Assembly shops that build small products in short runs still have people picking loose parts out of boxes and setting them in line. We need a benchtop picking cell with a delta robot. It takes a bulk fill of small parts, spreads them out, finds them, and sets them down one at a time at a chosen angle.

The part type changes several times a week, so a change must not need new feeding tooling. The shops run the cells themselves, up to two shifts a day, in dry indoor air with some dust. They also pay for their own repairs. Their fitters have hand tools and a small press, and a failed unit should be exchanged on the bench where the cell stands. Carriers are loaded at the front and from both sides. The site provides the guard around the cell.

This is a mid-priced machine. It should cost clearly less than a custom feeding station, but it isn't bought on price alone.

| Need | Target or limit |
|---|---|
| Volume | 100 a year |
| Space, with all moving arms and leads | 800 x 500 mm, 750 mm high |
| Mass | 70 kg at most |
| Existing benches | four M8 threads, 450 x 214 mm apart |
| Parts | up to 0.3 kg, 4 to 20 mm thick |
| Rate, parts up to 0.1 kg | 60 a minute |
| Angle at set-down | any |
| Field where parts are spread, all within reach | 160 x 210 mm |
| Set-down | row of 80 mm or more along the cell's own front edge, 20 mm above its base |
| Bulk fill | 2.5 litres |
| Supply | 230 V, 600 W; air at 0.5 to 0.7 MPa, 6 mm hose |
| Stops | category 1 to IEC 60204-1, with a connection for the guard |
| Exchange of a robot drive | under 1 hour |

# The design

**What the parts ask of the robot**

Two cases set the loads. A 0.3 kg part may move slowly, while a 0.1 kg part has to go round in one second. A 13 mm suction cup with a 12.5 mm lip at 0.8 bar holds 123 mm² x 0.08 N/mm² = 9.8 N. With a factor of 2, that accelerates 0.3 kg upward at 0.65 g and 0.1 kg at 4 g. Sideways only friction holds the part, and at a coefficient of 0.5 half of that is left: 0.33 g and 2 g. I size the drives for 4 g.

Frequent part changes rule out a bowl feeder, which needs its own track for each part. Instead, a flat backlit tray shakes the parts apart and a camera finds them.

**One line from hopper to set-down**

Even turned with its 180 mm side across, a bin beside the 300 mm feeder would reach 330 mm from the middle. The robot's elbows need about 200 mm on the other side, which breaks the 500 mm width. So everything stands in one line. The bin hangs out behind, its trough runs forward through a column, the tray follows, and the last 107 mm of the base is free for carriers.

The robot hangs from a top plate that only the rear column carries. Four posts would be stiffer, but the front two would stand at the ends of the set-down row, where carriers come in. The overhang has to be stiff instead. About 0.73 kg of tool and part at 4 g pulls with 28.6 N, up to 480 mm below the plate, which makes 14 N m. Over the 150 mm from the column's gussets to the robot's centre, 18 mm of aluminium lets the tool sway about 0.1 mm while it accelerates. A 12 mm plate would let it sway 3.4 times as far.

The base is 500 x 300 x 15 mm, which leaves 25 mm beyond the bench screws at each end. The 20 mm side plates carry vent slots and buttons. One dowel of each pair sits in a round hole and its partner in a slot, so scatter in their distance can't jam the joint. The far plate has two slots at its head, because the base already places it.

**Arms and rods**

The shoulders lie on a 75 mm radius, 486 mm above the bench. Each arm is 134 mm from shoulder to ball, and the rods are 360 mm long. Paired rods, 60 mm apart, keep the platform level.

The arms are milled 6061 and the rods are 10 mm carbon tube. The platform is 7075, because six ball studs screw into its edges.

The balls are hardened stainless steel and run dry in acetal half-cups. At 17 N m a pair of rods square to its arm carries 17 / 0.134 = 127 N. Springs of 98 N, hooked to wire stirrups, hold the cups on. They are wound from 1.6 mm wire and stretched 3 mm: 25 + 3 x 24.3 = 98 N. This pull bends each rod inward by an estimated 0.4 mm at the spring, and the stirrups give a little too, about 1 mm in all. Springs made for the drawn gap would stretch only about 2.2 mm and pull with 25 + 2.2 x 24.3 = 78 N, so they are ordered 1 mm shorter. Each stirrup hooks over two acetal rollers, which carry 49 N / (3 x 4 mm) = 4 MPa on their pins. Its own wire is bent to an estimated 700 MPa, which spring-hard steel bears. A fitter unhooks the springs with a spring puller and lifts a rod off without opening a bearing.

**Shoulder torque**

At 4 g an arm may need 39 / 0.134 = 291 rad/s². With an estimated 0.026 kg m² for arm and geared motor, that takes 7.6 N m. The tool's 28.6 N on the same lever adds 3.8 N m, and weight adds about 1 N m, so the peak is near 12.4 N m.

A 100 W servo gives 0.32 N m, or 0.32 x 50 x 0.7 = 11 N m behind a 50:1 reducer, and three times that briefly. The drive limits it to 6.8 N m continuous and 17 N m peak, inside the reducer's 7 and 23. At 6000 rpm the arm turns at 720 degrees a second.

A planetary gear with 6 arc minutes of play would leave 0.23 mm at the elbow. A size 14 strain wave gear with a crossed-roller output bearing avoids that.

A separate brake holds 0.14 x 50 = 7 N m when power is off. It sits behind a seal, so grease can't reach it. A polyurethane buffer ends the upward travel, 14 degrees above the resting pose. Downward, only the controller sets the limit, 80 degrees below that pose. A drive fault could carry the arm past it, so the bracket must get a lower stop before release.

**Turning the part**

A hollow-shaft stepper turns the nozzle directly, 180 degrees each way. Vacuum enters through a rotary union on top, so the hose never winds up. The motor is rated at 0.1 N m, but the cup slips first: 9.8 N x 0.5 x 6.25 mm is 0.03 N m.

**Spreading and dosing**

Tray frame, floor, rim and coil rods come to about 1.1 kg. Four voice coils of 12 N give 48 N, which is 34 m/s² with 0.3 kg of parts on board, enough to toss them. Rubber mounts let the tray rock when the coils work out of step.

The bin holds about 2.9 litres. An electromagnet and two leaning leaf springs throw the trough forward, 0.5 mm each way against its bed. Four rubber mounts keep most of this out of the frame. A gate sets the outlet from 3 to 22 mm.

**How the pieces are made**

At 100 a year no mould or casting pattern pays. Plates, brackets and arms are milled from aluminium, with bores and threads reachable from few sides. Adapters, sockets, studs and liners are turned. The top box is laser-cut, folded and welded 5052. Bin and trough are 1.5 mm stainless 304, which parts can rub without wearing off a coat. The hopper drive uses sawn steel bar where weight is wanted.

Motors, gears, voice coils, drives, switchgear, camera and air units are bought.

**Power, air and moving leads**

Mains passes switch, breaker and filter, then feeds a 24 V supply and, through a contactor, three servo drives in the column. A second contactor cuts the 24 V that moves tool, tray and trough. On a stop the drives brake under power first: 17 / 0.026 = 654 rad/s² halts a bare arm in about 20 ms. Torque is removed after 0.3 s.

Air units hang outside the top box, so their water stays out of the electrics. Dust still gets in, because the fan moves shop air through the column's open slots; a filter has to be added and isn't in the model yet. Hose and stepper lead are held under the top plate, on one arm, on one rod and on the stepper, with a free loop at each joint.

**Building and repairing it**

Side plates go on the base first, then feeder, hopper, and the column's wall with its drives. The top plate follows, then the three shoulder units, rods and platform, then the top box, and last the column's rear cover.

Each shoulder unit is built on the bench and held by four M5 screws, reached from inside the top box. After an exchange, the arm is zeroed against a gauge in the bracket's seat. The tray's rim comes off with seven screws for cleaning.

**Check against the brief**

- Volume: met; no process needs more than 100 a year.
- Space: met. Elbows, bin and hose loop sweep about 720 x 440 mm, and the lid is at 655 mm.
- Mass: met, at an estimated 60 kg.
- Bench threads: met, 450 x 214 mm.
- Parts: 0.3 kg is met at 0.65 g upward and 0.33 g sideways. The outlet suits 4 to 20 mm, but jamming is to be tested. Small parts need a smaller cup on the same stem.
- Rate: to be tested. Moves of 190 mm with their lifts take about 0.6 s, which leaves 0.4 s for vacuum and settling. This time is to be worked out again with the loaded move held to 2 g sideways. The average torque has to stay under 6.8 N m, and the three motors together within 150 W.
- Angle: met, 180 degrees each way.
- Field: missed. The tray is 180 x 240 mm, but the cup reaches an estimated 82 % of it. At the rear, in a strip up to 55 mm wide, sockets or rods would meet the trough or column. The tray rocks parts forward out of it. Robot, camera, tray and front edge must move forward from the column, with a longer trough that stays under the sockets; whether its low sides still hold the parts is to be tested. How far is to be worked out within the 80 mm of length still free; the longer overhang will sway more.
- Set-down: met, 100 mm at x = 478. Low nests can't lie much further back, because the wrists would meet the feeder.
- Bulk fill: met, 2.9 litres.
- Supply: met, with a 6 mm port for air. At full load, 11.1 A at 24 V and three 100 W motors would take about 710 W at 80 % efficiency. So the controller slows the arms where needed to keep the three motors at 150 W together: (266 + 150) / 0.8 = 520 W, and still 594 W at 70 % efficiency. This may cost rate; what normal picking draws is to be tested.
- Stops: the circuit is laid out for category 1, with a guard port; to be tested.
- Drive exchange: to be tested.
- Two shifts a day: not shown. At 60 a minute, 16 hours make 57,600 picks. The life of reducers, ball cups, hose and moving leads at that pace is to be worked out and tested.
- Cost: not costed. The sum has to be set against the price of a custom feeding station before release.

Three trade-offs remain. The reducer's 66 mm flange is smaller than the usual catalogue size, so owners must stock it as a special. At peak torque, with the rods square to the arms, a cup is pushed off its ball with an estimated 45 N; near the top of the travel the push would reach about 60 N, and springs of 50 N would let go. A rod that comes off can throw tool and part, so the springs have to pull with at least 1.5 x 60 = 90 N, and pull with 98 N. That also presses the cups harder on their balls. The push, the springs' pull and the cups' wear are to be tested. The buffer's stiffness is also an estimate, to be tried on the first cell.

The model that follows doesn't have the move forward, the longer trough, the lower arm stops or the dust filter yet. It can't be released before it has them and the whole field is within reach.

design.py (build123d, millimetres) builds the pieces and their assembly, and ends with product, the parts list, where each made piece names the folder of its shop programs. Its other words: bodies: what moves as one, the first standing still; joins: how the copies of a body hold; joints: a tree, each at 0 in the pose drawn; loops: pins that close a linkage; couples: gears, screws, belts and cables; springs: their two ends; cables: drawn only; order: each copy with the way it comes from, and how far; show: about six seconds of the product at work; flexes: a piece that bends as the hinge; yearly: how many are made in a year; spec: the ratings, loads, sizes and flows of such a product; drives: what moves each axis; tools: tool points with their payload; unit: two parts of one bought reducer or screw. Part 1 of 4:

FILE: design.py
"""Benchtop delta picking cell: hopper, backlit tray feeder, camera and a four-axis delta robot with a suction tool."""

import math

from build123d import *


# ---------------------------------------------------------------- sizes

# Metric screws: pitch, clearance hole, cap head, counterbore, key
PITCH = {2: 0.4, 3: 0.5, 4: 0.7, 5: 0.8, 6: 1.0, 16: 1.5}
CLEAR = {3: 3.4, 4: 4.5, 5: 5.5, 6: 6.6, 8: 9.0}
HEAD = {3: 5.5, 4: 7.0, 5: 8.5, 6: 10.0}
COUNTERBORE = {3: 6.0, 4: 8.0, 5: 10.0, 6: 11.0, 8: 14.0}
KEY = {3: 2.5, 4: 3.0, 5: 4.0, 6: 5.0}
SUNK_HEAD = 2.24
LEAD_IN = 0.5
SET_HOLE = 5  # for M4, where a welded or sawn piece is set at assembly
DOWEL_PRESS = 0.02  # a stock undersize reamer, for an ISO 2338 m6 dowel that is pressed in
DOWEL_PLAY, DOWEL_FLOAT = 0.04, 1  # a dowel's room in a slot: across it, and each way along it

# Frame: x from the column's rear, y from the middle, z from the bench
LENGTH, WIDTH, CORNER_R = 500, 300, 15
BASE_T, TOP_Z, TOP_T = 15, 562, 18
DECK_Z = TOP_Z + TOP_T
SIDE_L, SIDE_T = 180, 20
OUTER = WIDTH / 2
INNER = OUTER - SIDE_T
SIDE_MID = SIDE_L / 2
SIDE_Y = (INNER + OUTER) / 2
GUSSET_L, GUSSET_T, GUSSET_SLANT = 218, 14, 22
WINDOW_L, WINDOW_H, WINDOW_R, WINDOW_Z = 114, 112, 12, 92
VENT_L, VENT_H, VENT_R, VENT_DEPTH, VENT_Z = 150, 268, 6, 2, 414
SLOT_W, SLOT_L, SLOT_PITCH, SLOT_COUNT = 8, 42, (22, 70), (7, 4)
BUTTON_Z, BUTTON_X = 177, (36, 90, 144)
BUTTON_HOLE, BUTTON_WELL, BUTTON_PANEL = 16.2, 32, 6  # 16 mm buttons to IEC 60947-5-1
TIE_HOLE = (SIDE_MID, 207)
SIDE_SCREW_X, SIDE_DOWEL_X = (16, 60, 120, 164), (38, 142)
SIDE_SCREWS = [(x, s * SIDE_Y) for s in (-1, 1) for x in SIDE_SCREW_X]
SIDE_DOWELS = [(x, s * SIDE_Y) for s in (-1, 1) for x in SIDE_DOWEL_X]
SIDE_DOWEL_D, SIDE_DOWEL_DEPTH = 6, 11
BASE_DOWEL_HOLES = SIDE_DOWELS[1::2]  # its front dowel places each side plate, and the rear one, in a slot, aims it
TOP_DOWEL_HOLES = BASE_DOWEL_HOLES[:1]  # the near side plate alone places the top plate along x
BASE_DOWEL_SLOTS, TOP_DOWEL_SLOTS = ([p for p in SIDE_DOWELS if p not in holes] for holes in (BASE_DOWEL_HOLES, TOP_DOWEL_HOLES))
SIDE_GRIP = 8.5
BENCH_HOLES = [(x, y) for x in (25, 475) for y in (-107, 107)]
SHELF_Z, SHELF_T, SHELF_SCREW_X = 265, 12, (15, 65, 115, 165)
SHELF_MID = SHELF_Z + SHELF_T / 2
SHELF_HOLES = [(68, -103), (68, 103)]
WALL_T, WALL_LIP = 12, 3
WALL_X = SIDE_L - WALL_T
WALL_FOOT_SCREWS = [(WALL_X + 4.5, y) for y in (-90, 0, 90)]
WALL_HEAD_SCREWS = [(WALL_X + WALL_T / 2, y) for y in (-82, 82)]
REAR_T, REAR_Z = 12, 277
REAR_RECESS, REAR_RECESS_AT = (150, 220, 8), (-49, 445)  # leaves 56 mm in front of the drives for plugs and bends
REAR_SCREWS = [(s * SIDE_Y, z) for s in (-1, 1) for z in (300, 420, 540)]
CABLE_SLOT_X, CABLE_SLOT_W, CABLE_SLOT_L = 24, 32, 230
BUSH_HOLE, MOTOR_BUSH_HOLE = 20, 30  # the larger bushes pass the motors' plugs
TIP_RELIEF, TIP_RELIEF_X = (44, 40, 10), 260  # lets the near arm run the whole way into its buffer

# Top box
BOX_H, BOX_T, BOX_STUB_X = 75, 3, 450
BOX_FRAME_T, BOX_LEDGE, BOX_PLAY = 8, 29, 0.15  # the loose walls are set against the frame for welding
LID_INSET, LID_T, LID_R, LID_PLAY = 18, 3, 6, 0.4
LID_SCREWS = [(LENGTH / 2 + x, s * 125) for s in (-1, 1) for x in (-185, 0, 185)] + [(LENGTH / 2 + s * 225, y) for s in (-1, 1) for y in (-95, 0, 95)]
LID_JACKS = [(LENGTH / 2 + s * 225, 48) for s in (-1, 1)]  # M4 screws in these bear on the frame and lift the lid
LUG_L, LUG_W, LUG_T, LUG_HOLE = 44, 20, 3, 35
LUGS = [(205, -1), (455, -1), (225, 1), (400, 1)]  # x and side
PORT_Z = 30
SWITCH_X, SWITCH_CUT = 35, (30, 22)  # the usual cut-out of a two-pole rocker
GUARD_X, MAINS_X, NETWORK_X = 94, 138, 170
PORT_THREAD = {GUARD_X: 12, MAINS_X: 16, NETWORK_X: 12}
SIGNAL_Y = 124  # the line's socket in the rear wall
AIR_Z, AIR_UNITS = 25, {"Regulator": (100, 32), "Ejector": (360, 45)}  # outside the far wall: x, and half the distance of the screws
AIR_SCREWS = [(x + s * half, AIR_Z) for x, half in AIR_UNITS.values() for s in (-1, 1)]
REGULATOR_PORT, EJECTOR_PORT, VACUUM_PORT = (0, 25, 22), (0, -39, 22), (-16, 15, 17)

# Delta: each limb has x outward, y along its shoulder's axis toward the motor
DELTA_X, DELTA_TWIST = 368, -6
SHOULDER_R, SHOULDER_DROP = 75, 76
SHOULDER_Z = TOP_Z - SHOULDER_DROP
SHOULDER_RANGE = [-14, 80]  # within it, the controller keeps platform and rods clear of column, base and trough
ARM_TILT, BALL_OUT, BALL_DROP = 11.5, 132, 25
ROD_L, ROD_PAIR, WRIST_R = 360, 60, 40
ARM_L = math.hypot(BALL_OUT, BALL_DROP)
ARM_RISE = math.radians(ARM_TILT) - math.atan2(BALL_DROP, BALL_OUT)
ELBOW_R, ELBOW_Z = SHOULDER_R + ARM_L * math.cos(ARM_RISE), SHOULDER_Z + ARM_L * math.sin(ARM_RISE)
ROD_LEAN = math.asin((ELBOW_R - WRIST_R) / ROD_L)
PLATFORM_Z = ELBOW_Z - ROD_L * math.cos(ROD_LEAN)

# Upper arm
ARM_W, BEAM_H, HUB_D, TIP_W = 30, 30, 50, 20
ARM_SLOT, ARM_SLOT_W, ARM_BEVEL, ARM_BORE = (30, 120), 14, 4, 12
ARM_FILLET, ARM_CORNER, ARM_SLOT_BEVEL = 8, 2, 1.5
HUB_PCD, HUB_INNER_PCD, HUB_BORE, HUB_SEAT = 40, 21, 8, 4  # depth of the seats
HUB_DOWEL_D, HUB_DOWEL_OUT = 4, 5  # pressed into the arm, it stays 1 mm off the floor of the reducer's hole
CROSS_PIN_D, CROSS_PIN_HEAD, CROSS_PIN_THREAD, BOND_PLAY = 10, 13, 11, 0.04

# Shoulder drive: heights along the axis from the arm's middle
BRACKET_W, BRACKET_Z, BRACKET_T = 68, 21, 10
FOOT_T, FOOT_END, RIB_T, RIB_FOOT, RIB_END, RIB_FILLET = 12, 86, 8, 26, 78, 8.5
BRACKET_BEVEL = 2
FOOT_SCREWS = [(x, z) for x in (-15, 15) for z in (44, 76)]
FOOT_DOWELS = [(0, 40), (0, 78)]  # the first places the bracket, and the second, in a slot, aims it
FOOT_DOWEL_D, FOOT_SLOT_DEPTH = 4, 8.5
GAUGE_SEAT, GAUGE_AT = (10, 6), (-32, 44)  # open to the bracket's edge; it takes the gauge that an arm is zeroed against
STOP_PIN_D, STOP_PIN_PRESS = 10, 0.04
BUFFER_D, BUFFER_L, BUFFER_ALONG, BUFFER_ANGLE = 24, 20, 31, 14.2  # 2.9 mm (5.4 degrees) of squeeze take up the 2.1 J of full speed, with 40 N m in the reducer
OUTPUT_D, OUTPUT_Z, REDUCER_PILOT = 46, 13, 52
REDUCER_SPIGOT, SPLINE_Z, REDUCER_END, WAVE_D = 50, 40, 46, 33.9  # circular spline and wave generator of a size 14 strain wave gear
FLANGE_D, FLANGE_PCD, FLANGE_T = 66, 59, 3
BRACKET_FACE = BRACKET_Z + BRACKET_T
ADAPTER_Z = BRACKET_FACE + FLANGE_T
ADAPTER_D, ADAPTER_SQUARE, ADAPTER_FLOOR, SQUARE_Z = 53, 42, REDUCER_END + 1, 62
WAIST_D, WAIST_Z = 49, 50
PLUG_Z, PLUG_TURN, BREATHER_D = 56, 20, 3  # the set screw's plug lies above the level, and the breather of the brake's room as far below it
SEAL_D, SEAL_T, PASSAGE_D = 40, 5, 38  # the passage leaves 5 mm over the brake's flat, for its lead on the way in
BRAKE_D, BRAKE_Z, BRAKE_SEAT_Z, BRAKE_END, BRAKE_FLAT = 32, 58, 65, 72, 14  # the holding brake lies in the adapter, behind the seal
BRAKE_SCREW_Z, BRAKE_LEAD_D, BRAKE_LEAD_HOLE = 68, 3, 9  # the hole passes the lead's plug, and opens into the passage
DISC_Z, DISC_T = 60.5, 1.5
INPUT_D, INPUT_FLATS, INPUT_END, INPUT_TIP, INPUT_THREAD = 15, 12, 68, 27.5, 6
SEAL_RAMP, DISC_RAMP, INPUT_RELIEF = (14, 1.5), (11, 3.5), (4.6, 1.5)  # least diameter and length
WAVE_Z, WAVE_BORE, WAVE_DRAW, SHAFT_PLAY = 37, 8, 0.4, 0.02  # the hub overhangs its seat, so that the nut draws it to the shoulder
WAVE_KEY, WAVE_KEY_Z, WAVE_KEYWAY = (2, 6), 42, 1.2  # DIN 6885 A
SHAFT_WASHER = (6.4, 12, 1.6)
MOTOR_Z, CAP_Z, MOTOR_END = 77, 129, 144
MOTOR_W, MOTOR_PILOT, MOTOR_PCD, MOTOR_SHAFT, MOTOR_FLANGE = 40, 30, 46, 8, 5  # 40 mm servo flange
MOTOR_TIP, MOTOR_KEY, MOTOR_KEY_Z = MOTOR_Z - 25, 3, MOTOR_Z - 23
MOTOR_SCREWS = [(s * MOTOR_PCD / math.sqrt(8), s * MOTOR_PCD / math.sqrt(8)) for s in (-1, 1)]
POWER_PLUG, ENCODER_PLUG, PLUG_SEAT, PLUG_TOP, MOTOR_HOLE_Z = (110, 20), (136, 14), 23, 35, 116  # a plug's z, and its socket's length
REDUCER_RING, MOTOR_RING = (1, 52.7, 0.75), (1, 32.7, 0.75)  # O-rings: cord, and diameter and depth of the recess
RATIO = 50

# Ball joints and rods
BALL_D, BALL_STAND, NECK_D, NECK_R = 10, 10, 4.5, 1
COLLAR_D, COLLAR_T, COLLAR_FLATS, STUD_THREAD, STUD_RELIEF = 9, 2.5, 8, 8, (3.8, 1.5)
STUD_FACE = ROD_PAIR / 2 - BALL_STAND
SOCKET_D, SLEEVE_D, SOCKET_L, SOCKET_FLAT = 22, 14, 50, 14
LINER_D, LINER_H, BALL_PLAY = 13, 6.5, 0.04
LINER_PLAY, LINER_PRESS, LINER_KNURL = 0.03, 0.09, 3.5  # tight only below the knurl's start, so that the cup's mouth stays open
TUBE_D, TUBE_BORE, TUBE_SEAT, GLUE_GAP = 10, 8, 35, 0.1
PIN_Z, PIN_D, PIN_L, PIN_CHAMFER = 30, 5, 26.5, 0.3
ROLLER_D, ROLLER_L, ROLLER_BORE, ROLLER_PLAY, END_PLAY = 7, 4, 3, 0.05, 0.1  # each hook's 49 N turn on acetal, at 4 MPa
GROOVE_AT, GROOVE_D, GROOVE_W = 9.5, 5, 1.6  # in the rollers
CLIP_D, CLIP_GROOVE, CLIP_T, CLIP_PLAY = 6, 2.3, 0.6, 0.05  # DIN 6799
PIN_SHOULDER, CLIP_AT = (GROOVE_AT + s * (ROLLER_L / 2 + END_PLAY) for s in (-1, 1))
STIRRUP_WIRE, STIRRUP_R, STIRRUP_LEG, STIRRUP_TAIL = 1.5, 3.45, 8, 2.5
STIRRUP_APEX = STIRRUP_LEG + GROOVE_AT - (math.sqrt(2) - 1) * STIRRUP_R
STIRRUP_PLAY = STIRRUP_R - (GROOVE_D + STIRRUP_WIRE) / 2  # the spring draws each hook against the back of its groove
STIRRUP_REACH, STIRRUP_TILT = STIRRUP_PLAY + math.hypot(STIRRUP_APEX, STIRRUP_R), math.degrees(math.atan2(STIRRUP_R, STIRRUP_APEX))
SPRING_D, SPRING_WIRE, SPRING_COILS, SPRING_BODY, SPRING_SPAN = 8, 1.6, 9, 17.4, ROD_PAIR - 2 * STIRRUP_REACH

# Platform and tool: heights from the plane of the six balls
PLATFORM_T, LEG_END, LEG_FILLET, WEB_D, WEB_RELIEF = 12, 46, 12, 60, 4
STEPPER_W, STEPPER_L, STEPPER_CORNER, STEPPER_PILOT, STEPPER_HOLES = 35, 50, 6, 22, 26  # NEMA 14
STEPPER_SCREWS = [(a * STEPPER_HOLES / 2, b * STEPPER_HOLES / 2) for a in (-1, 1) for b in (-1, 1)]
STEPPER_TOP = PLATFORM_T / 2 + STEPPER_L
STEPPER_FLUTE, STEPPER_BOSS = (9, 12, 32), (30, 1.5)
NOZZLE_Z, NOZZLE_D, NOZZLE_L, NOZZLE_RINGS, STEM_D, STEM_L, AIR_BORE = -10, 11, 17, (4, 9), 4, 9, 2
NOZZLE_RING = (9.5, 1.2)
NOZZLE_THREAD, BARB_D, BARB_L = 8, 4.6, 2
UNION_Z, UNION_L = STEPPER_TOP + 3, 31
CUP_D, CUP_GRIP, CUP_L = 13, 5, 11  # a bellows cup, chosen to suit the part; smaller cups fit the same stem
STEM_END = NOZZLE_Z - NOZZLE_L - STEM_L
TOOL_DROP = CUP_L - STEM_END  # at a pick, the wrist's sockets pass over the trough's lip

# Stepper lead and vacuum hose: gripped under the top plate, on the rear arm, on one rod and on the stepper, with a loop at each joint
LEAD_D, HOSE_D, LINE_DROP, LINE_PITCH = 4.5, 4, 9, 12
LINE_CLAMP, LINE_CLAMP_AT = (14, 22, 14), (88, -36)  # in the rear limb's frame
TOOL_HOLE = (112, LINE_CLAMP_AT[1] + LINE_PITCH / 2)
TIE_W, TIE_T, ARM_TIE_X, TIE_Z, STEPPER_TIE_Z = 2.5, 0.8, 40, (110, 280), 36
ARM_BUSH_BORE, ARM_BUSH_L = 9.6, 27
STEPPER_PLUG = (7, 12, (42, 52))

# Tray feeder: from the middle of its underside
FEEDER_X, FEEDER_Z, FEEDER_L, FEEDER_W, FEEDER_H = 290, 20, 206, 300, 58
FEEDER_WALL, FEEDER_FLOOR = 6, 10
SEAT_L, SEAT_W, SEAT_DEPTH = 200, 280, 1
FEEDER_FOOT_D, FEEDER_FOOT_H = 20, FEEDER_Z - BASE_T + SEAT_DEPTH
FEEDER_FEET = [(x, y) for x in (-82, 82) for y in (-126, 126)]
TRAY_Z, TRAY_FRAME_T, TRAY_STROKE = 63.5, 5, 3
TRAY_L, TRAY_W, TRAY_R, TRAY_FLOOR_T, TRAY_LAP, RIM_H = 180, 240, 10, 3, 2, 20
RIM_SCREWS = [(x, s * 132) for s in (-1, 1) for x in (-82, 0, 82)] + [(97, 0)]
RIM_PIN = (-97, 0)  # no key fits under the trough, so this hole lifts off a dowel
COIL_X, COIL_Y = 60, 128
COILS = [(a * COIL_X, b * COIL_Y) for a in (-1, 1) for b in (-1, 1)]
TRAY_MOUNT_D, TRAY_MOUNT_H = 10, 10  # rubber between each coil's rod and the tray, which lets it rock and takes up misalignment
COIL_ROD_TOP = TRAY_Z - TRAY_MOUNT_H - FEEDER_FLOOR
COIL_D, COIL_H, COIL_SCREW = 30, 32, 9
TRAY_SPRING_D, TRAY_SPRING_WIRE, TRAY_SPRING_FREE, TRAY_SPRING_L = 14, 1.0, 25, TRAY_Z - FEEDER_FLOOR - COIL_H
BOARD_T, BOARD_R, LIGHT_L, LIGHT_W, LIGHT_POST = 1.6, 3, 190, 224, 25
LIGHT_HOLES = [(x, y) for x in (-78, 78) for y in (-99, 0, 99)]
LIGHT_Z = FEEDER_FLOOR + LIGHT_POST
DIFFUSER_T, DIFFUSER_LIP, DIFFUSER_PLAY, SPRING_HOLE = 3, 3, 0.5, 17  # it closes the housing, on a ledge
DIFFUSER_HOLES = [(x, y) for x in (-28, 28) for y in (-132, 132)]  # outside the lit window
DIFFUSER_Z = FEEDER_H - DIFFUSER_T
DIFFUSER_POST = DIFFUSER_Z - FEEDER_FLOOR
DRIVER_L, DRIVER_W, DRIVER_POST = 90, 100, 6
DRIVER_HOLES = [(x, y) for x in (-40, 40) for y in (-45, 45)]
FEEDER_PORT = (-70, 26)

# Hopper: x and z as in the frame
SHEET_T, SEAM = 1.5, 0.1
BIN_X, BIN_TOP, BIN_KNEE, BIN_STEP = (-130, 50), 276, 238, (-14, 263)
NECK_X, NECK_Y, NECK_TOP, NECK_FOOT = (-107, 38), 55, 187, 169
OUTLET_Z, GATE_STUD_Y, GATE_STUD_Z = 146, 35, 155
GATE_W, GATE_H, GATE_GAP, GATE_RANGE = 114, 38, 6, (3, 22)  # sets the depth of the bed that leaves the bin
BIN_SCREWS = [(12, 251), (36, 251)]
SHIM_T, SHIM_EDGE = 1.5, 9  # the welded bin goes in with this much room a side; shims of 1 to 2 mm take it up
BIN_Y = INNER - SHIM_T
TROUGH_X, TROUGH_W, TROUGH_Z, TROUGH_H = (-113, 204), 120, 120, 58
TROUGH_HEEL, TROUGH_RAMP, TROUGH_SLANT, TROUGH_LIP = -67, 24, 92, 7
SLIDE_FOOT, SLIDE_ANGLE = 30, 17  # on its rubber the drive pitches, and throws forward only ahead of this foot; behind it the parts slide downhill
GATE_Z = TROUGH_Z + SHEET_T + GATE_GAP
SADDLE_X, SADDLE_SCREW_X, SADDLE_SCREW_Z = (18, 126), (36, 74, 112), 102
SADDLE_PLAY = 0.3  # the folded saddle drops over the top bar with this much room a side, and its screws draw the flanges in
VIBRO_W, LEAN, LEAF_SEATS, TROUGH_STROKE = 60, 15, (42, 138), 0.5
HOPPER_FOOT_X, HOPPER_FOOT_T = (10, 150), 12
HOPPER_EAR, HOPPER_SCREWS = 20, [(40, 41), (120, 41)]  # on the far side
MOUNT_D, MOUNT_H = 20, 15  # rubber: bed and counterweight swing against the trough, and the frame feels a tenth of the leaves' force
MOUNT_SEAT, MOUNT_THREAD, MOUNT_STUD = 7, 6, 7
MOUNTS = [(x, y) for x in (22, 138) for y in (-19, 19)]
BED_X, BED_Z, BED_T = (-5, 160), BASE_T + HOPPER_FOOT_T + MOUNT_H, 8
BLOCK_Z, BLOCK_H, BAR_Z, BAR_H = BED_Z + BED_T, 15, 96, 20
WEIGHT_H, WEIGHT_GAP = 45, 9
BLOCK_SCREWS, WEIGHT_SCREWS = [(62, 0), (112, 0)], [(3, -18), (3, 18)]
LEAF_T, LEAF_W, LEAF_HOLE_Y, LEAF_HOLE_Z, CLAMP_H, CLAMP_T = 0.8, 50, 15, (58.5, 103), 12, 3
LEAF_SPAN = (LEAF_HOLE_Z[1] - LEAF_HOLE_Z[0]) / math.cos(math.radians(LEAN))
MAGNET_X, MAGNET_L, MAGNET_SCREW_Y, ARMATURE_X, ARMATURE = 80, 34, 24, 104, (12, 40, 26)
ARMATURE_SCREW_Y = 8
COVER_TOP, COVER_SCREW_X, COVER_LEAD, COVER_HOLE = 94, (63, 117), (92, 80), 8

# Controls in the column (y, z) and on the top plate (x, y)
DRIVE_Y, DRIVE_Z, DRIVE_SIZE = (-50, 0, -100), 425, (40, 150, 120)  # 10 mm apart, 60 mm free above, and the fan 48 mm below
MAINS_ROW, CONTROL_ROW = 486, 352  # 30 mm or more for the wires above and below each row
RAIL_Y, RAIL_L, RAIL_H, RAIL_HOLES = 79.5, 98, 7.5, (-35, 35)
RAIL_SCREWS = [(RAIL_Y + y, z) for z in (MAINS_ROW, CONTROL_ROW) for y in RAIL_HOLES]
MODULE_H, MODULE_DEPTH = 88, 70
MODULES = {"Breaker": (48.5, MAINS_ROW, 36), "Mains filter": (79.5, MAINS_ROW, 25), "Contactor": (110.5, MAINS_ROW, 36),
           "Safety relay": (42, CONTROL_ROW, 22.5), "Terminal block": (65, CONTROL_ROW, 22), "Motion contactor": (90, CONTROL_ROW, 27), "Motion terminals": (116, CONTROL_ROW, 24)}
FAN_AT, FAN_W, FAN_T, FAN_HOLES, FAN_SLOTS = (110, -50), 80, 25, 71.5, (56, 13, 5)  # on the shelf, over slots: length, pitch, count
FAN_SCREWS = [(FAN_AT[0] + a * FAN_HOLES / 2, FAN_AT[1] + b * FAN_HOLES / 2) for a in (-1, 1) for b in (-1, 1)]
DECK_UNITS = {"Controller": ((130, 45), (130, 130, 48)), "Stepper driver": ((270, 105), (56, 50, 24)),
              "Power supply": ((168, -68), (220, 62, 31)), "Hopper controller": ((390, -15), (50, 60, 30))}
EAR, EAR_T = 6, 3
CAMERA_AT, CAMERA_W, CAMERA_L, CAMERA_Z, LENS_D, LENS_L, LENS_HOLE = (285, -15), 29, 42, 14, 30, 40, 36
CAMERA_HOLES, CAMERA_FOOT_HOLES, CAMERA_BRACKET = (24, 44), (20, 36), (44, 52, 24, 3)
EARTH_BAR, DECK_BAR, SHELF_BAR = (10, 70, 10), (95, -113), (45, -20)
DECK_EARTHS, EARTH_TAB, LID_EARTH = [(178, -122), (66, -130)], (-105, 50), (100, -95)
SIDE_EARTH, WALL_EARTH, SHELF_EARTH, REAR_EARTH, BASE_EARTH = (35, 344), (14, 294), (22, -85), (60, 330), (48, 103)
EARTH_LUG, LOCK_WASHER = (8, 16, 0.8), (4.3, 8, 0.5)


def ears(at, size):
    """The two screws of a unit with an ear at each end."""
    return [(at[0], at[1] + s * (size[1] / 2 + EAR)) for s in (-1, 1)]


def ring(pcd, count, start=0):
    return [(pcd / 2 * math.cos(a), pcd / 2 * math.sin(a)) for a in (math.radians(start + 360 * k / count) for k in range(count))]


def leaf_x(seat, z):
    """Where a leaning spring seat of the hopper drive lies at height z."""
    return seat - (z - BLOCK_Z) * math.tan(math.radians(LEAN))


# ---------------------------------------------------------------- frames

UP, DOWN = (0, 0, 1), (0, 0, -1)
FLIP = Rot(180, 0, 0)
LIMBS = [Pos(DELTA_X, 0, 0) * Rot(0, 0, DELTA_TWIST + 120 * k) for k in range(3)]
AXLES = [limb * Pos(SHOULDER_R, 0, SHOULDER_Z) * Rot(-90, 0, 0) for limb in LIMBS]
DRIVES = [axle * Rot(0, 0, 180) for axle in AXLES]
ROTORS = [drive * Rot(0, 0, -PLUG_TURN) for drive in DRIVES]
ARMS = [axle * Rot(0, 0, -ARM_TILT) for axle in AXLES]
PAIRS = [limb * Pos(WRIST_R, 0, PLATFORM_Z) * Rot(0, math.degrees(ROD_LEAN), 0) for limb in LIMBS]
RODS = [pair * Pos(0, s * ROD_PAIR / 2, 0) * Rot(0, 0, 90 + 90 * s) for pair in PAIRS for s in (-1, 1)]
SOCKETS = [rod * end for rod in RODS for end in (Pos(), Pos(0, 0, ROD_L) * Rot(0, 180, 0))]
TOOL = LIMBS[2] * Pos(0, 0, PLATFORM_Z)
STIRRUPS = [socket * Pos(0, STIRRUP_PLAY, PIN_Z) * Rot(-STIRRUP_TILT, 0, 0) for socket in SOCKETS]
PIN_ENDS = [socket * Pos(0, 0, PIN_Z) * Rot(0, 90 * s, 0) for socket in SOCKETS for s in (-1, 1)]
FEEDER = Pos(FEEDER_X, 0, FEEDER_Z)
DECK = Pos(0, 0, DECK_Z)
WALL_BACK = Location(Plane((WALL_X, 0, 0), x_dir=(0, -1, 0), z_dir=(-1, 0, 0)))
FAR_PANEL = Location(Plane((0, OUTER, DECK_Z + AIR_Z), x_dir=UP, z_dir=(0, 1, 0)))
EARTH_BARS = [DECK * Pos(*DECK_BAR, 0) * Rot(0, 0, -90), Pos(*SHELF_BAR, SHELF_Z + SHELF_T)]
LEAVES = [Location(Plane((leaf_x(seat, LEAF_HOLE_Z[0]), 0, LEAF_HOLE_Z[0]), x_dir=(0, s, 0), z_dir=(s * math.cos(math.radians(LEAN)), 0, s * math.sin(math.radians(LEAN))))) for s, seat in zip((-1, 1), LEAF_SEATS)]


def spot(frame, *xyz):
    return tuple((frame * Pos(*xyz)).position)


def way(frame, *xyz):
    return tuple(Vector(spot(frame, *xyz)) - frame.position)


def facing(point, out):
    return Location(Plane(point, z_dir=out))


def level(points, z):
    return [(x, y, z) for x, y in points]


BUFFER_AT = spot(Rot(0, 0, -ARM_TILT - BUFFER_ANGLE), -BUFFER_ALONG, (BEAM_H + BUFFER_D) / 2, 0)[:2]
BRACKET_SCREWS = [spot(d, x, SHOULDER_DROP, z)[:2] for d in DRIVES for x, z in FOOT_SCREWS]
BRACKET_DOWELS = [spot(d, x, SHOULDER_DROP, z)[:2] for d in DRIVES for x, z in FOOT_DOWELS]
BRACKET_DOWEL_HOLES, BRACKET_DOWEL_SLOTS = BRACKET_DOWELS[::2], BRACKET_DOWELS[1::2]
MOTOR_HOLES, TOOL_HOLE_AT = [spot(d, 0, 0, MOTOR_HOLE_Z)[:2] for d in DRIVES], spot(LIMBS[1], *TOOL_HOLE, 0)[:2]
LINE_SCREW = spot(LIMBS[1], *LINE_CLAMP_AT, 0)[:2]
TO_PLUG, TO_BREATHER = (way(Rot(0, 0, s * PLUG_TURN), -1, 0, 0) for s in (-1, 1))
LUG_SCREWS = [(x, s * (OUTER - BOX_T - LUG_HOLE)) for x, s in LUGS]
DECK_SCREWS = [p for at, size in DECK_UNITS.values() for p in ears(at, size)]
CAMERA_SCREWS = [(CAMERA_AT[0] + CAMERA_W / 2 + x, CAMERA_AT[1]) for x in CAMERA_FOOT_HOLES]
WALL_SCREWS = [p for y in DRIVE_Y for p in ears((y, DRIVE_Z), DRIVE_SIZE)]
DECK_BAR_SCREWS, SHELF_BAR_SCREWS = ([spot(bar, *p, 0)[:2] for p in ears((0, 0), EARTH_BAR)] for bar in EARTH_BARS)

# ---------------------------------------------------------------- features

CUT = Mode.SUBTRACT


def drawn(plane, points):
    with BuildSketch(plane) as sketch:
        Polygon(*points, align=None)
    return Compound([Face(f.outer_wire()) if f.normal_at().dot(plane.z_dir) > 0 else -Face(f.outer_wire()) for f in sketch.sketch.faces()])


def block(x, y, z, mode=Mode.ADD):
    with Locations((sum(x) / 2, sum(y) / 2, sum(z) / 2)):
        Box(abs(x[1] - x[0]), abs(y[1] - y[0]), abs(z[1] - z[0]), mode=mode)


def disc(d, z0, z1, mode=Mode.ADD, at=((0, 0),)):
    with Locations(*level(at, (z0 + z1) / 2)):
        Cylinder(d / 2, abs(z1 - z0), mode=mode)


def slab(length, width, radius, z0, z1, mode=Mode.ADD, at=(0, 0)):
    with BuildSketch(Plane.XY.offset(min(z0, z1))) as sketch:
        with Locations(at):
            RectangleRounded(length, width, radius)
    extrude(sketch.sketch, abs(z1 - z0), mode=mode)


def turned(*profile, mode=Mode.ADD):
    """Revolves a profile of (diameter, z) about Z."""
    return revolve(drawn(Plane.XZ, [(d / 2, z) for d, z in profile]).faces(), Axis.Z, mode=mode)


def drill(points, out, *steps, lead=0, tip=False):
    """Stepped holes in the face that looks along out; steps are (diameter, depth), tip is the drill's point."""
    profile, above = [(0, 0)] + [(steps[0][0] + 2 * lead, 0)] * bool(lead), lead
    for d, depth in steps:
        profile += [(d, -above), (d, -depth)]
        above = depth
    tool = turned(*profile, (0, -above - 0.18 * steps[-1][0] * tip), mode=Mode.PRIVATE)
    with Locations(*[facing(p, out) for p in points]):
        add(tool, mode=CUT)


def tapped(points, out, size, depth):
    """Blind threads, drilled three pitches deeper."""
    drill(points, out, (size, depth), (size - PITCH[size], depth + 3 * PITCH[size]), tip=True)


def reamed(points, out, d, depth):
    """Blind dowel holes."""
    drill(points, out, (d, depth), (round(d - 0.2, 1), depth + 0.5), lead=0.3, tip=True)


def slotted(points, out, d, depth, along=(1, 0, 0)):
    """Blind dowel slots, with a lead-in."""
    for point in points:
        for lead, deep, taper in ((0, depth, 0), (LEAD_IN, 2 * LEAD_IN, 45)):
            with BuildSketch(Plane(point, x_dir=along, z_dir=out)) as sketch:
                SlotCenterToCenter(2 * DOWEL_FLOAT, d + DOWEL_PLAY + 2 * lead)
            extrude(sketch.sketch, -deep, taper=taper, mode=CUT)


def counterbored(points, out, size, seat, through):
    drill(points, out, (COUNTERBORE[size], seat), (CLEAR[size], through))


def countersunk(points, out, size, through):
    drill(points, out, (CLEAR[size], through), lead=(SUNK_HEAD * size - CLEAR[size]) / 2)


def hexagon(flats, z0, z1, mode=Mode.ADD):
    with BuildSketch(Plane.XY.offset(min(z0, z1))) as sketch:
        RegularPolygon(flats / 2, 6, major_radius=False)
    extrude(sketch.sketch, abs(z1 - z0), mode=mode)


def flange(plane, outline, t):
    """A flat of sheet metal on the plane's upper side."""
    extrude(drawn(plane, outline).faces(), t, dir=plane.z_dir)


def bend(plane, y, span, angle, radius, t):
    """Bends the sheet on the plane at y, up if the angle is positive; gives the plane of the next flange."""
    start = Plane(plane.from_local_coords((0, y, 0)), plane.x_dir, plane.z_dir)
    axis = Axis(start.from_local_coords((0, 0, radius + t if angle > 0 else -radius)), plane.x_dir * math.copysign(1, angle))
    edge = Plane(start.origin, start.x_dir, -start.y_dir)
    revolve(drawn(edge, [(span[0], 0), (span[1], 0), (span[1], t), (span[0], t)]).faces(), axis, abs(angle))
    origin = axis.position + (start.origin - axis.position).rotate(Axis((0, 0, 0), axis.direction), abs(angle))
    return Plane(origin, start.x_dir, start.z_dir.rotate(Axis((0, 0, 0), axis.direction), abs(angle)))


def rectangle(x, y):
    return [(x[0], y[0]), (x[1], y[0]), (x[1], y[1]), (x[0], y[1])]


def deck_outline(inset=0):
    """Base, top plate and box share one outline: square at the rear, round in front."""
    with BuildSketch() as sketch:
        with Locations((LENGTH / 2, 0)):
            Rectangle(LENGTH - 2 * inset, WIDTH - 2 * inset)
        fillet(sketch.vertices().group_by(Axis.X)[-1], CORNER_R - inset)
    return sketch.sketch


# ---------------------------------------------------------------- frame

def make_base_plate():
    with BuildPart() as part:
        extrude(deck_outline(), BASE_T)
        slab(SEAT_L, SEAT_W, 11, BASE_T - SEAT_DEPTH, BASE_T, CUT, (FEEDER_X, 0))
        counterbored(level(BENCH_HOLES, BASE_T), UP, 8, 8.5, BASE_T)
        counterbored(level(SIDE_SCREWS, 0), DOWN, 6, BASE_T - SIDE_GRIP, BASE_T)
        drill(level([(FEEDER_X + x, y) for x, y in FEEDER_FEET] + HOPPER_SCREWS, 0), DOWN, (6, BASE_T))
        drill(level(BASE_DOWEL_HOLES, BASE_T), UP, (SIDE_DOWEL_D, BASE_T), lead=0.3)
        slotted(level(BASE_DOWEL_SLOTS, BASE_T), UP, SIDE_DOWEL_D, SIDE_DOWEL_DEPTH)
        tapped(level([BASE_EARTH], BASE_T), UP, 4, 9)
    return part.part


def tip_relief():
    with BuildSketch() as sketch:
        with Locations((TIP_RELIEF_X, -OUTER)):
            RectangleRounded(*TIP_RELIEF[:2], 9)
    return sketch.sketch


def make_top_plate():
    with BuildPart() as part:
        extrude(deck_outline(), TOP_T)
        extrude(tip_relief(), TIP_RELIEF[2], mode=CUT)
        slab(CABLE_SLOT_W, CABLE_SLOT_L, 12, 0, TOP_T, CUT, (CABLE_SLOT_X, 0))
        drill(level(MOTOR_HOLES, TOP_T), UP, (MOTOR_BUSH_HOLE, TOP_T))
        drill(level([TOOL_HOLE_AT], TOP_T), UP, (BUSH_HOLE, TOP_T))
        drill(level([CAMERA_AT], TOP_T), UP, (LENS_HOLE, TOP_T))
        counterbored(level(SIDE_SCREWS, TOP_T), UP, 6, TOP_T - SIDE_GRIP, TOP_T)
        counterbored(level(BRACKET_SCREWS + WALL_HEAD_SCREWS, TOP_T), UP, 5, 8, TOP_T)
        drill(level(TOP_DOWEL_HOLES, 0), DOWN, (SIDE_DOWEL_D, TOP_T), lead=0.3)
        slotted(level(TOP_DOWEL_SLOTS, 0), DOWN, SIDE_DOWEL_D, SIDE_DOWEL_DEPTH)
        drill(level(BRACKET_DOWEL_HOLES, 0), DOWN, (FOOT_DOWEL_D, TOP_T), lead=0.3)
        for point, drive in zip(level(BRACKET_DOWEL_SLOTS, 0), DRIVES):
            slotted([point], DOWN, FOOT_DOWEL_D, FOOT_SLOT_DEPTH, way(drive, *UP))
        tapped(level([LINE_SCREW], 0), DOWN, 4, 9)
        tapped(level(LUG_SCREWS + DECK_SCREWS + CAMERA_SCREWS + DECK_BAR_SCREWS + DECK_EARTHS, TOP_T), UP, 4, 9)
    return part.part


def side_plate(s):
    """Lies on its inner face, y is the height over the bench; the outer face is at s * SIDE_T."""
    inward, outward, mid = (0, 0, -s), (0, 0, s), s * SIDE_T / 2
    under = TOP_Z - GUSSET_T
    with BuildPart() as part:
        with BuildSketch() as outline:
            Polygon((0, BASE_T), (SIDE_L, BASE_T), (SIDE_L, under - GUSSET_SLANT), (SIDE_L + GUSSET_SLANT, under), (GUSSET_L, under), (GUSSET_L, TOP_Z), (0, TOP_Z), align=None)
            fillet([v for v in outline.vertices() if BASE_T < v.Y < TOP_Z and v.X < GUSSET_L], 9)
            with Locations((SIDE_MID, WINDOW_Z)):
                RectangleRounded(WINDOW_L, WINDOW_H, WINDOW_R, mode=CUT)
            with Locations((SIDE_MID, VENT_Z)), GridLocations(*SLOT_PITCH, *SLOT_COUNT):
                SlotOverall(SLOT_L, SLOT_W, rotation=90, mode=CUT)
        extrude(amount=SIDE_T, dir=outward)
        slab(VENT_L, VENT_H, VENT_R, s * (SIDE_T - VENT_DEPTH), s * SIDE_T, CUT, (SIDE_MID, VENT_Z))
        counterbored([(x, SHELF_MID, s * SIDE_T) for x in SHELF_SCREW_X], outward, 5, 5.5, SIDE_T)
        drill([(x, BUTTON_Z, 0) for x in BUTTON_X], inward, (BUTTON_WELL, SIDE_T - BUTTON_PANEL), (BUTTON_HOLE, SIDE_T))
        tapped(level(BIN_SCREWS + [TIE_HOLE, SIDE_EARTH], 0), inward, 4, 9)
        for height, out in ((BASE_T, (0, -1, 0)), (TOP_Z, (0, 1, 0))):
            tapped([(x, height, mid) for x in SIDE_SCREW_X], out, 6, 13)
            reamed([(x, height, mid) for x in SIDE_DOWEL_X], out, SIDE_DOWEL_D - DOWEL_PRESS, SIDE_DOWEL_DEPTH)
        tapped([(0, z, mid) for y, z in REAR_SCREWS if y > 0], (-1, 0, 0), 4, 10)
    return part.part


def make_near_side_plate():
    return side_plate(1)


def make_far_side_plate():
    return side_plate(-1)


def make_shelf():
    with BuildPart() as part:
        block((0, SIDE_L - WALL_LIP), (-INNER, INNER), (0, SHELF_T))
        with BuildSketch():
            with Locations(FAN_AT), GridLocations(FAN_SLOTS[1], 0, FAN_SLOTS[2], 1):
                SlotOverall(FAN_SLOTS[0], SLOT_W, rotation=90)
        extrude(amount=SHELF_T, mode=CUT)
        drill(level(SHELF_HOLES, SHELF_T), UP, (BUSH_HOLE, SHELF_T))
        drill(level(FAN_SCREWS + SHELF_BAR_SCREWS + [SHELF_EARTH], SHELF_T), UP, (4, SHELF_T))
        drill(level(WALL_FOOT_SCREWS, SHELF_T), UP, (CLEAR[4], SHELF_T))
        for s in (-1, 1):
            tapped([(x, s * INNER, SHELF_T / 2) for x in SHELF_SCREW_X], (0, s, 0), 5, 12)
    return part.part


def make_inner_wall():
    """The column's front, and the mounting panel of the drives; z = 0 is its back, x is the frame's -y."""
    with BuildPart() as part:
        block((-INNER, INNER), (SHELF_Z, TOP_Z), (-WALL_T, 0))
        block((-INNER, INNER), (SHELF_Z, SHELF_Z + SHELF_T), (WALL_LIP - WALL_T, 0), CUT)
        tapped([(-y, z, 0) for y, z in WALL_SCREWS + RAIL_SCREWS + [WALL_EARTH]], UP, 4, 8)
        tapped([(-y, SHELF_Z + SHELF_T, WALL_X - x) for x, y in WALL_FOOT_SCREWS], (0, -1, 0), 4, 10)
        tapped([(-y, TOP_Z, WALL_X - x) for x, y in WALL_HEAD_SCREWS], (0, 1, 0), 5, 12)
    return part.part


def make_rear_cover():
    """z = 0 is its inner face, x is the frame's -y."""
    with BuildPart() as part:
        slab(WIDTH, DECK_Z - REAR_Z, 3, 0, REAR_T, at=(0, (DECK_Z + REAR_Z) / 2))
        slab(*REAR_RECESS[:2], 10, 0, REAR_RECESS[2], CUT, (-REAR_RECESS_AT[0], REAR_RECESS_AT[1]))
        counterbored(level(REAR_SCREWS, REAR_T), UP, 4, 4.5, REAR_T)
        tapped([(-REAR_EARTH[0], REAR_EARTH[1], 0)], DOWN, 4, 8)
    return part.part


# ---------------------------------------------------------------- top box

def make_box_wall():
    """Near side, front and the start of the far side, in one strip."""
    height, radius = (0, BOX_H), CORNER_R - BOX_T
    with BuildPart() as part:
        plane = Plane((0, -OUTER, 0), x_dir=UP, z_dir=(0, 1, 0))
        for run in (LENGTH - CORNER_R, WIDTH - 2 * CORNER_R):
            flange(plane, rectangle(height, (0, run)), BOX_T)
            plane = bend(plane, run, height, 90, radius, BOX_T)
        flange(plane, rectangle(height, (0, LENGTH - CORNER_R - BOX_STUB_X)), BOX_T)
        block((SWITCH_X - SWITCH_CUT[0] / 2, SWITCH_X + SWITCH_CUT[0] / 2), (-OUTER, BOX_T - OUTER), (PORT_Z - SWITCH_CUT[1] / 2, PORT_Z + SWITCH_CUT[1] / 2), CUT)
        for x, thread in PORT_THREAD.items():
            drill([(x, -OUTER, PORT_Z)], (0, -1, 0), (thread + 0.4, BOX_T))
    return part.part


def make_box_far_wall():
    with BuildPart() as part:
        block((0, BOX_STUB_X), (0, BOX_H), (0, BOX_T))
        disc(CLEAR[4], 0, BOX_T, CUT, AIR_SCREWS)
    return part.part


def make_box_rear_wall():
    with BuildPart() as part:
        block((BOX_T - OUTER, OUTER - BOX_T), (0, BOX_H), (0, BOX_T))
        disc(PORT_THREAD[GUARD_X] + 0.4, 0, BOX_T, CUT, [(SIGNAL_Y, PORT_Z)])
    return part.part


def make_box_frame():
    with BuildPart() as part:
        extrude(deck_outline(BOX_T + BOX_PLAY), BOX_FRAME_T)
        slab(LENGTH - 2 * BOX_LEDGE, WIDTH - 2 * BOX_LEDGE, 10, 0, BOX_FRAME_T, CUT, (LENGTH / 2, 0))
        slab(LENGTH - 2 * LID_INSET, WIDTH - 2 * LID_INSET, LID_R, BOX_FRAME_T - LID_T, BOX_FRAME_T, CUT, (LENGTH / 2, 0))
        drill(level(LID_SCREWS, BOX_FRAME_T), UP, (3, BOX_FRAME_T))
    return part.part


def make_box_lug():
    with BuildPart() as part:
        with BuildSketch() as outline:
            Rectangle(LUG_W, LUG_L, align=(Align.CENTER, Align.MIN))
            fillet(outline.vertices().group_by(Axis.Y)[-1], 6)
            with Locations((0, LUG_HOLE)):
                Circle(SET_HOLE / 2, mode=CUT)
        extrude(amount=LUG_T)
    return part.part


def make_lid():
    inset = 2 * (LID_INSET + LID_PLAY)
    with BuildPart() as part:
        slab(LENGTH - inset, WIDTH - inset, LID_R, 0, LID_T, at=(LENGTH / 2, 0))
        countersunk(level(LID_SCREWS, LID_T), UP, 3, LID_T)
        disc(4, 0, LID_T, CUT, LID_JACKS + [LID_EARTH])
    return part.part


def make_camera_bracket():
    """Stands on z = 0, the camera lies against x = 0."""
    foot, height, width, t = CAMERA_BRACKET
    radius, span = 4, (-width / 2, width / 2)
    with BuildPart() as part:
        plane = Plane((foot, 0, 0), x_dir=(0, 1, 0), z_dir=UP)
        flange(plane, rectangle(span, (0, foot - radius - t)), t)
        flange(bend(plane, foot - radius - t, span, 90, radius, t), rectangle(span, (0, height - radius - t)), t)
        drill([(x, 0, t) for x in CAMERA_FOOT_HOLES], UP, (CLEAR[4], t))
        drill([(t, 0, z) for z in CAMERA_HOLES], (1, 0, 0), (CLEAR[3], t))
    return part.part


# ---------------------------------------------------------------- delta

def bracket_side():
    half, under = BRACKET_W / 2, SHOULDER_DROP - FOOT_T
    with BuildSketch(Plane.YZ) as side:
        Polygon((-half, BRACKET_Z), (SHOULDER_DROP, BRACKET_Z), (SHOULDER_DROP, FOOT_END), (under, FOOT_END), (under, RIB_END), (RIB_FOOT, BRACKET_FACE), (-half, BRACKET_FACE), align=None)
        fillet([v for v in side.vertices() if v.X > 0 and BRACKET_Z < v.Y < FOOT_END], RIB_FILLET)
    return side.sketch


def bracket_pocket():
    with BuildSketch(Plane.XY.offset(BRACKET_FACE)) as pocket:
        RectangleRounded(BRACKET_W - 2 * RIB_T, SHOULDER_DROP - FOOT_T, RIB_FILLET, align=(Align.CENTER, Align.MIN))
    return pocket.sketch

def make_shoulder_bracket():
    """z along the shoulder's axis, y up."""
    half = BRACKET_W / 2
    with BuildPart() as part:
        extrude(bracket_side(), half, both=True)
        with BuildSketch(Plane.XY.offset(BRACKET_Z)):
            Circle(half)
            Rectangle(BRACKET_W, SHOULDER_DROP, align=(Align.CENTER, Align.MIN))
        extrude(amount=FOOT_END, mode=Mode.INTERSECT)
        chamfer(part.faces().sort_by(Axis.Z)[0].edges(), BRACKET_BEVEL)
        extrude(bracket_pocket(), FOOT_END, mode=CUT)
        disc(GAUGE_SEAT[0], BRACKET_Z, BRACKET_Z + GAUGE_SEAT[1], CUT, [GAUGE_AT])
        drill([(0, 0, BRACKET_FACE)], UP, (REDUCER_PILOT, BRACKET_T), lead=LEAD_IN)
        drill(level(ring(FLANGE_PCD, 8), BRACKET_FACE), UP, (3, BRACKET_T))
        drill([(*BUFFER_AT, BRACKET_Z)], DOWN, (STOP_PIN_D, BRACKET_T), lead=0.3)
        drill([(x, SHOULDER_DROP, z) for x, z in FOOT_SCREWS], (0, 1, 0), (5, FOOT_T))
        reamed([(x, SHOULDER_DROP, z) for x, z in FOOT_DOWELS], (0, 1, 0), FOOT_DOWEL_D - DOWEL_PRESS, 9)
    return part.part


def ring_recess(bore, o_ring):
    """An O-ring's recess at the mouth of a bore, and the bore's lead-in below it."""
    _, d, depth = o_ring
    return [(d, 0), (d, -depth), (bore + 0.6, -depth), (bore, -depth - 0.3)]


def adapter_bore():
    """From the reducer's side: the seats of reducer and seal, the passage, and the seats of brake and motor."""
    seal_end = ADAPTER_FLOOR + SEAL_T
    return [*[(d, ADAPTER_Z - z) for d, z in ring_recess(REDUCER_SPIGOT, REDUCER_RING)], (REDUCER_SPIGOT, ADAPTER_FLOOR),
            (SEAL_D + 1, ADAPTER_FLOOR), (SEAL_D, ADAPTER_FLOOR + 1), (SEAL_D, seal_end), (PASSAGE_D, seal_end), (PASSAGE_D, BRAKE_SEAT_Z),
            (BRAKE_D + 2 * LEAD_IN, BRAKE_SEAT_Z), (BRAKE_D, BRAKE_SEAT_Z + LEAD_IN), (BRAKE_D, BRAKE_END), (MOTOR_PILOT, BRAKE_END)]


def make_motor_adapter():
    shoulder = ADAPTER_Z + FLANGE_T
    with BuildPart() as part:
        turned(*adapter_bore()[::-1], (FLANGE_D, ADAPTER_Z), (FLANGE_D, shoulder), (ADAPTER_D, shoulder), (ADAPTER_D, WAIST_Z), (WAIST_D, WAIST_Z), (WAIST_D, SQUARE_Z),
               (ADAPTER_D, SQUARE_Z), (ADAPTER_D, MOTOR_Z), *[(d, MOTOR_Z + z) for d, z in ring_recess(MOTOR_PILOT, MOTOR_RING)])
        with BuildSketch(Plane.XY.offset(SQUARE_Z)):
            Circle(FLANGE_D / 2)
            Rectangle(ADAPTER_SQUARE, ADAPTER_SQUARE, mode=CUT)
        extrude(amount=MOTOR_Z - SQUARE_Z, mode=CUT)
        drill(level(ring(FLANGE_PCD, 8), shoulder), UP, (CLEAR[3], FLANGE_T))
        tapped(level(MOTOR_SCREWS, MOTOR_Z), UP, 4, 9)
        for out, d in ((TO_PLUG, 6), (TO_BREATHER, BREATHER_D)):
            drill([Vector(out) * WAIST_D / 2 + (0, 0, PLUG_Z)], out, (d, WAIST_D / 2 - 10))
        for s, d in ((-1, 4), (1, BRAKE_LEAD_HOLE)):  # the brake's set screw below, its lead above
            drill([(0, s * ADAPTER_SQUARE / 2, BRAKE_SCREW_Z)], (0, s, 0), (d, ADAPTER_SQUARE / 2 - 10))
    return part.part


def make_input_shaft():
    """Caps the motor's shaft and bottoms on its end, so no keyway passes under the seal. Its shoulder sets the wave generator's depth, and two flats drive the brake's disc."""
    nose, seat, (relief_d, relief_w), (key_w, key_l) = WAVE_BORE - SHAFT_PLAY, WAVE_Z + WAVE_DRAW, INPUT_RELIEF, WAVE_KEY
    with BuildPart() as part:
        turned((0, INPUT_TIP), (INPUT_THREAD - 2 * LEAD_IN, INPUT_TIP), (INPUT_THREAD, INPUT_TIP + LEAD_IN), (INPUT_THREAD, seat - relief_w), (relief_d, seat - relief_w), (relief_d, seat),
               (nose - 0.6, seat), (nose, seat + 0.3), (nose, REDUCER_END), (SEAL_RAMP[0], REDUCER_END), (INPUT_D, REDUCER_END + SEAL_RAMP[1]),
               (INPUT_D, INPUT_END - DISC_RAMP[1]), (DISC_RAMP[0], INPUT_END), (0, INPUT_END))
        drill([(0, 0, INPUT_END)], UP, (MOTOR_SHAFT, INPUT_END - MOTOR_TIP), lead=LEAD_IN)
        for s in (-1, 1):
            block((s * INPUT_FLATS / 2, s * INPUT_D), (-INPUT_D, INPUT_D), (BRAKE_Z + 1, INPUT_END), CUT)
        for floor, width, ends in ((MOTOR_SHAFT / 2 - 1, MOTOR_KEY, (MOTOR_KEY_Z, INPUT_END)), (nose / 2 - WAVE_KEYWAY, key_w, [WAVE_KEY_Z + s * (key_l - key_w) / 2 for s in (-1, 1)])):
            with BuildSketch(Plane.ZX.offset(floor)):
                with Locations((sum(ends) / 2, 0)):
                    SlotCenterToCenter(ends[1] - ends[0], width)
            extrude(amount=INPUT_D, mode=CUT)
        drill([(-INPUT_D / 2, 0, PLUG_Z)], (-1, 0, 0), (3, INPUT_D / 2))
    return part.part


def make_upper_arm():
    """x along the beam, y down, z along the shoulder's axis toward the motor."""
    face, edge, end, root = ARM_W / 2, BEAM_H / 2, BALL_OUT + TIP_W / 2, BALL_OUT - TIP_W / 2
    slot_mid, slot_l = sum(ARM_SLOT) / 2, ARM_SLOT[1] - ARM_SLOT[0]
    with BuildPart() as part:
        with BuildSketch() as outline:
            Circle(HUB_D / 2)
            Polygon((0, -edge), (end, -edge), (end, BALL_DROP + TIP_W / 2), (root, BALL_DROP + TIP_W / 2), (root, edge), (0, edge), align=None)
            fillet([v for v in outline.vertices() if 0 < v.X <= root and abs(abs(v.Y) - edge) < 0.01], ARM_FILLET)
            fillet([v for v in outline.vertices() if v.X > BALL_OUT or v.Y > BALL_DROP], ARM_CORNER)
            with Locations((slot_mid, 0)):
                SlotOverall(slot_l, ARM_SLOT_W, mode=CUT)
        extrude(amount=face, both=True)
        for s in (-1, 1):
            for (x0, x1), y in arm_bevels():
                with BuildSketch(Plane.XY.offset(s * face)):
                    with Locations(((x0 + x1) / 2, y)):
                        SlotCenterToCenter(x1 - x0, 2 * (ARM_BEVEL + 1))
                extrude(amount=-s * (ARM_BEVEL + 0.5), taper=45, mode=CUT)
        chamfer([e for e in part.edges() if abs(abs(e.center().Z) - face) < 0.01 and abs(e.center().Y) < ARM_SLOT_W / 2 + 0.1 and ARM_SLOT[0] - 1 < e.center().X < ARM_SLOT[1] + 1], ARM_SLOT_BEVEL)
        drill([(0, 0, face)], UP, (OUTPUT_D, face - OUTPUT_Z), (HUB_BORE, ARM_W), lead=LEAD_IN)
        counterbored(level(ring(HUB_PCD, 8), -face), DOWN, 3, HUB_SEAT, ARM_W)
        drill(level(ring(HUB_INNER_PCD, 6)[1:], -face), DOWN, (HUB_DOWEL_D, ARM_W))
        drill(level(ring(HUB_INNER_PCD, 1), OUTPUT_Z), UP, (HUB_DOWEL_D - DOWEL_PRESS, ARM_W), lead=0.3)
        drill([(BALL_OUT, BALL_DROP, face)], UP, (CROSS_PIN_D, ARM_W), lead=LEAD_IN)
        drill([(end, 0, 0)], (1, 0, 0), (ARM_BORE, end - ARM_SLOT[1] + ARM_SLOT_W / 2), lead=LEAD_IN)
    return part.part


def arm_bevels():
    """The stopped bevels along the beam's upper and lower edge: from, to, and the line of the cutter."""
    return [((ARM_SLOT[0] + 2, BALL_OUT), -BEAM_H / 2 - 1), ((ARM_SLOT[0] + 2, ARM_SLOT[1] - 12), BEAM_H / 2 + 1)]


def make_cross_pin():
    d, core, end = CROSS_PIN_D - BOND_PLAY, 5 - PITCH[5], STUD_FACE - CROSS_PIN_THREAD
    with BuildPart() as part:
        turned((5, -STUD_FACE), (d - 2 * LEAD_IN, -STUD_FACE), (d, LEAD_IN - STUD_FACE), (d, ARM_W / 2), (CROSS_PIN_HEAD, ARM_W / 2), (CROSS_PIN_HEAD, STUD_FACE), (5, STUD_FACE),
               (5, end), (core, end), (core, -end), (5, -end))
    return part.part


def make_ball_stud():
    relief_d, relief_w = STUD_RELIEF
    with BuildPart() as part:
        turned((0, -STUD_THREAD), (4, -STUD_THREAD), (5, LEAD_IN - STUD_THREAD), (5, -relief_w), (relief_d, -relief_w), (relief_d, 0),
               (COLLAR_D, 0), (COLLAR_D, COLLAR_T), (NECK_D, COLLAR_T), (NECK_D, BALL_STAND), (0, BALL_STAND))
        with Locations((0, 0, BALL_STAND)):
            Sphere((BALL_D - BALL_PLAY) / 2)
        fillet([e for e in part.edges().filter_by(GeomType.CIRCLE) if abs(e.radius - NECK_D / 2) < 0.01], NECK_R)
        for s in (-1, 1):
            block((s * COLLAR_FLATS / 2, s * COLLAR_D), (-COLLAR_D, COLLAR_D), (0, COLLAR_T), CUT)
    return part.part


def make_socket():
    """The ball's centre is the origin, the mouth looks along y, the tube leaves along z."""
    half = SLEEVE_D / 2
    with BuildPart() as part:
        Sphere(SOCKET_D / 2)
        disc(SLEEVE_D, 0, SOCKET_L)
        with BuildSketch(Plane.YZ):
            Polygon((0, -SOCKET_D), (SOCKET_D, -SOCKET_D), (SOCKET_D, SOCKET_FLAT + SOCKET_D), (0, SOCKET_FLAT), align=None)
        extrude(amount=SOCKET_D, both=True, mode=CUT)
        drill([(0, 0, 0)], (0, 1, 0), (LINER_D, LINER_H), lead=0.3)
        drill([(0, 0, SOCKET_L)], UP, (TUBE_D + GLUE_GAP, SOCKET_L - TUBE_SEAT), lead=0.3)
        drill([(half, 0, PIN_Z)], (1, 0, 0), (PIN_D, SLEEVE_D))
    return part.part


def make_liner():
    d, mouth = LINER_D + LINER_PRESS, LINER_D - LINER_PLAY
    with BuildPart() as part:
        turned((0, -LINER_H), (d - 2 * LEAD_IN, -LINER_H), (d, LEAD_IN - LINER_H), (d, -LINER_KNURL), (mouth, LEAD_IN - LINER_KNURL), (mouth, 0), (0, 0))
        Sphere(BALL_D / 2, mode=CUT)
    return part.part


def make_spring_pin():
    """Each end is a roller's journal, with the groove for its clip."""
    journal, end, edge, groove_end = ROLLER_BORE - ROLLER_PLAY, PIN_L / 2, PIN_CHAMFER, CLIP_AT + CLIP_T + CLIP_PLAY
    half = [(PIN_D - BOND_PLAY, PIN_SHOULDER - edge), (PIN_D - BOND_PLAY - 2 * edge, PIN_SHOULDER), (journal, PIN_SHOULDER), (journal, CLIP_AT), (CLIP_GROOVE, CLIP_AT),
            (CLIP_GROOVE, groove_end), (journal, groove_end), (journal, end - edge), (journal - 2 * edge, end), (0, end)]
    with BuildPart() as part:
        turned(*[(d, -z) for d, z in half[::-1]], *half)
    return part.part


def make_hook_roller():
    root = GROOVE_D + GROOVE_W
    with BuildPart() as part:
        disc(ROLLER_D, -ROLLER_L / 2, ROLLER_L / 2)
        disc(ROLLER_BORE, -ROLLER_L / 2, ROLLER_L / 2, CUT)
        with BuildSketch(Plane.XZ):
            with Locations((root / 2 + 1, 0)):
                SlotCenterToCenter(2, GROOVE_W)
        revolve(axis=Axis.Z, mode=CUT)
    return part.part


def make_stirrup():
    """Hooks over the rollers on both ends of a pin along x, and takes a spring toward y. It swings as the pair skews, and keeps the cup facing its ball."""
    r = STIRRUP_R
    with BuildPart() as part:
        with BuildLine() as path:
            FilletPolyline((-GROOVE_AT, 0, r), (-GROOVE_AT, STIRRUP_LEG, r), (0, STIRRUP_LEG + GROOVE_AT, r), (GROOVE_AT, STIRRUP_LEG, r), (GROOVE_AT, 0, r), radius=r)
            for x in (-GROOVE_AT, GROOVE_AT):
                ThreePointArc((x, 0, r), (x, -r, 0), (x, 0, -r))
                Line((x, 0, -r), (x, STIRRUP_TAIL, -r))
        with BuildSketch(Plane((-GROOVE_AT, STIRRUP_TAIL, -r), z_dir=(0, 1, 0))):
            Circle(STIRRUP_WIRE / 2)
        sweep(path=path.wire())
    return part.part
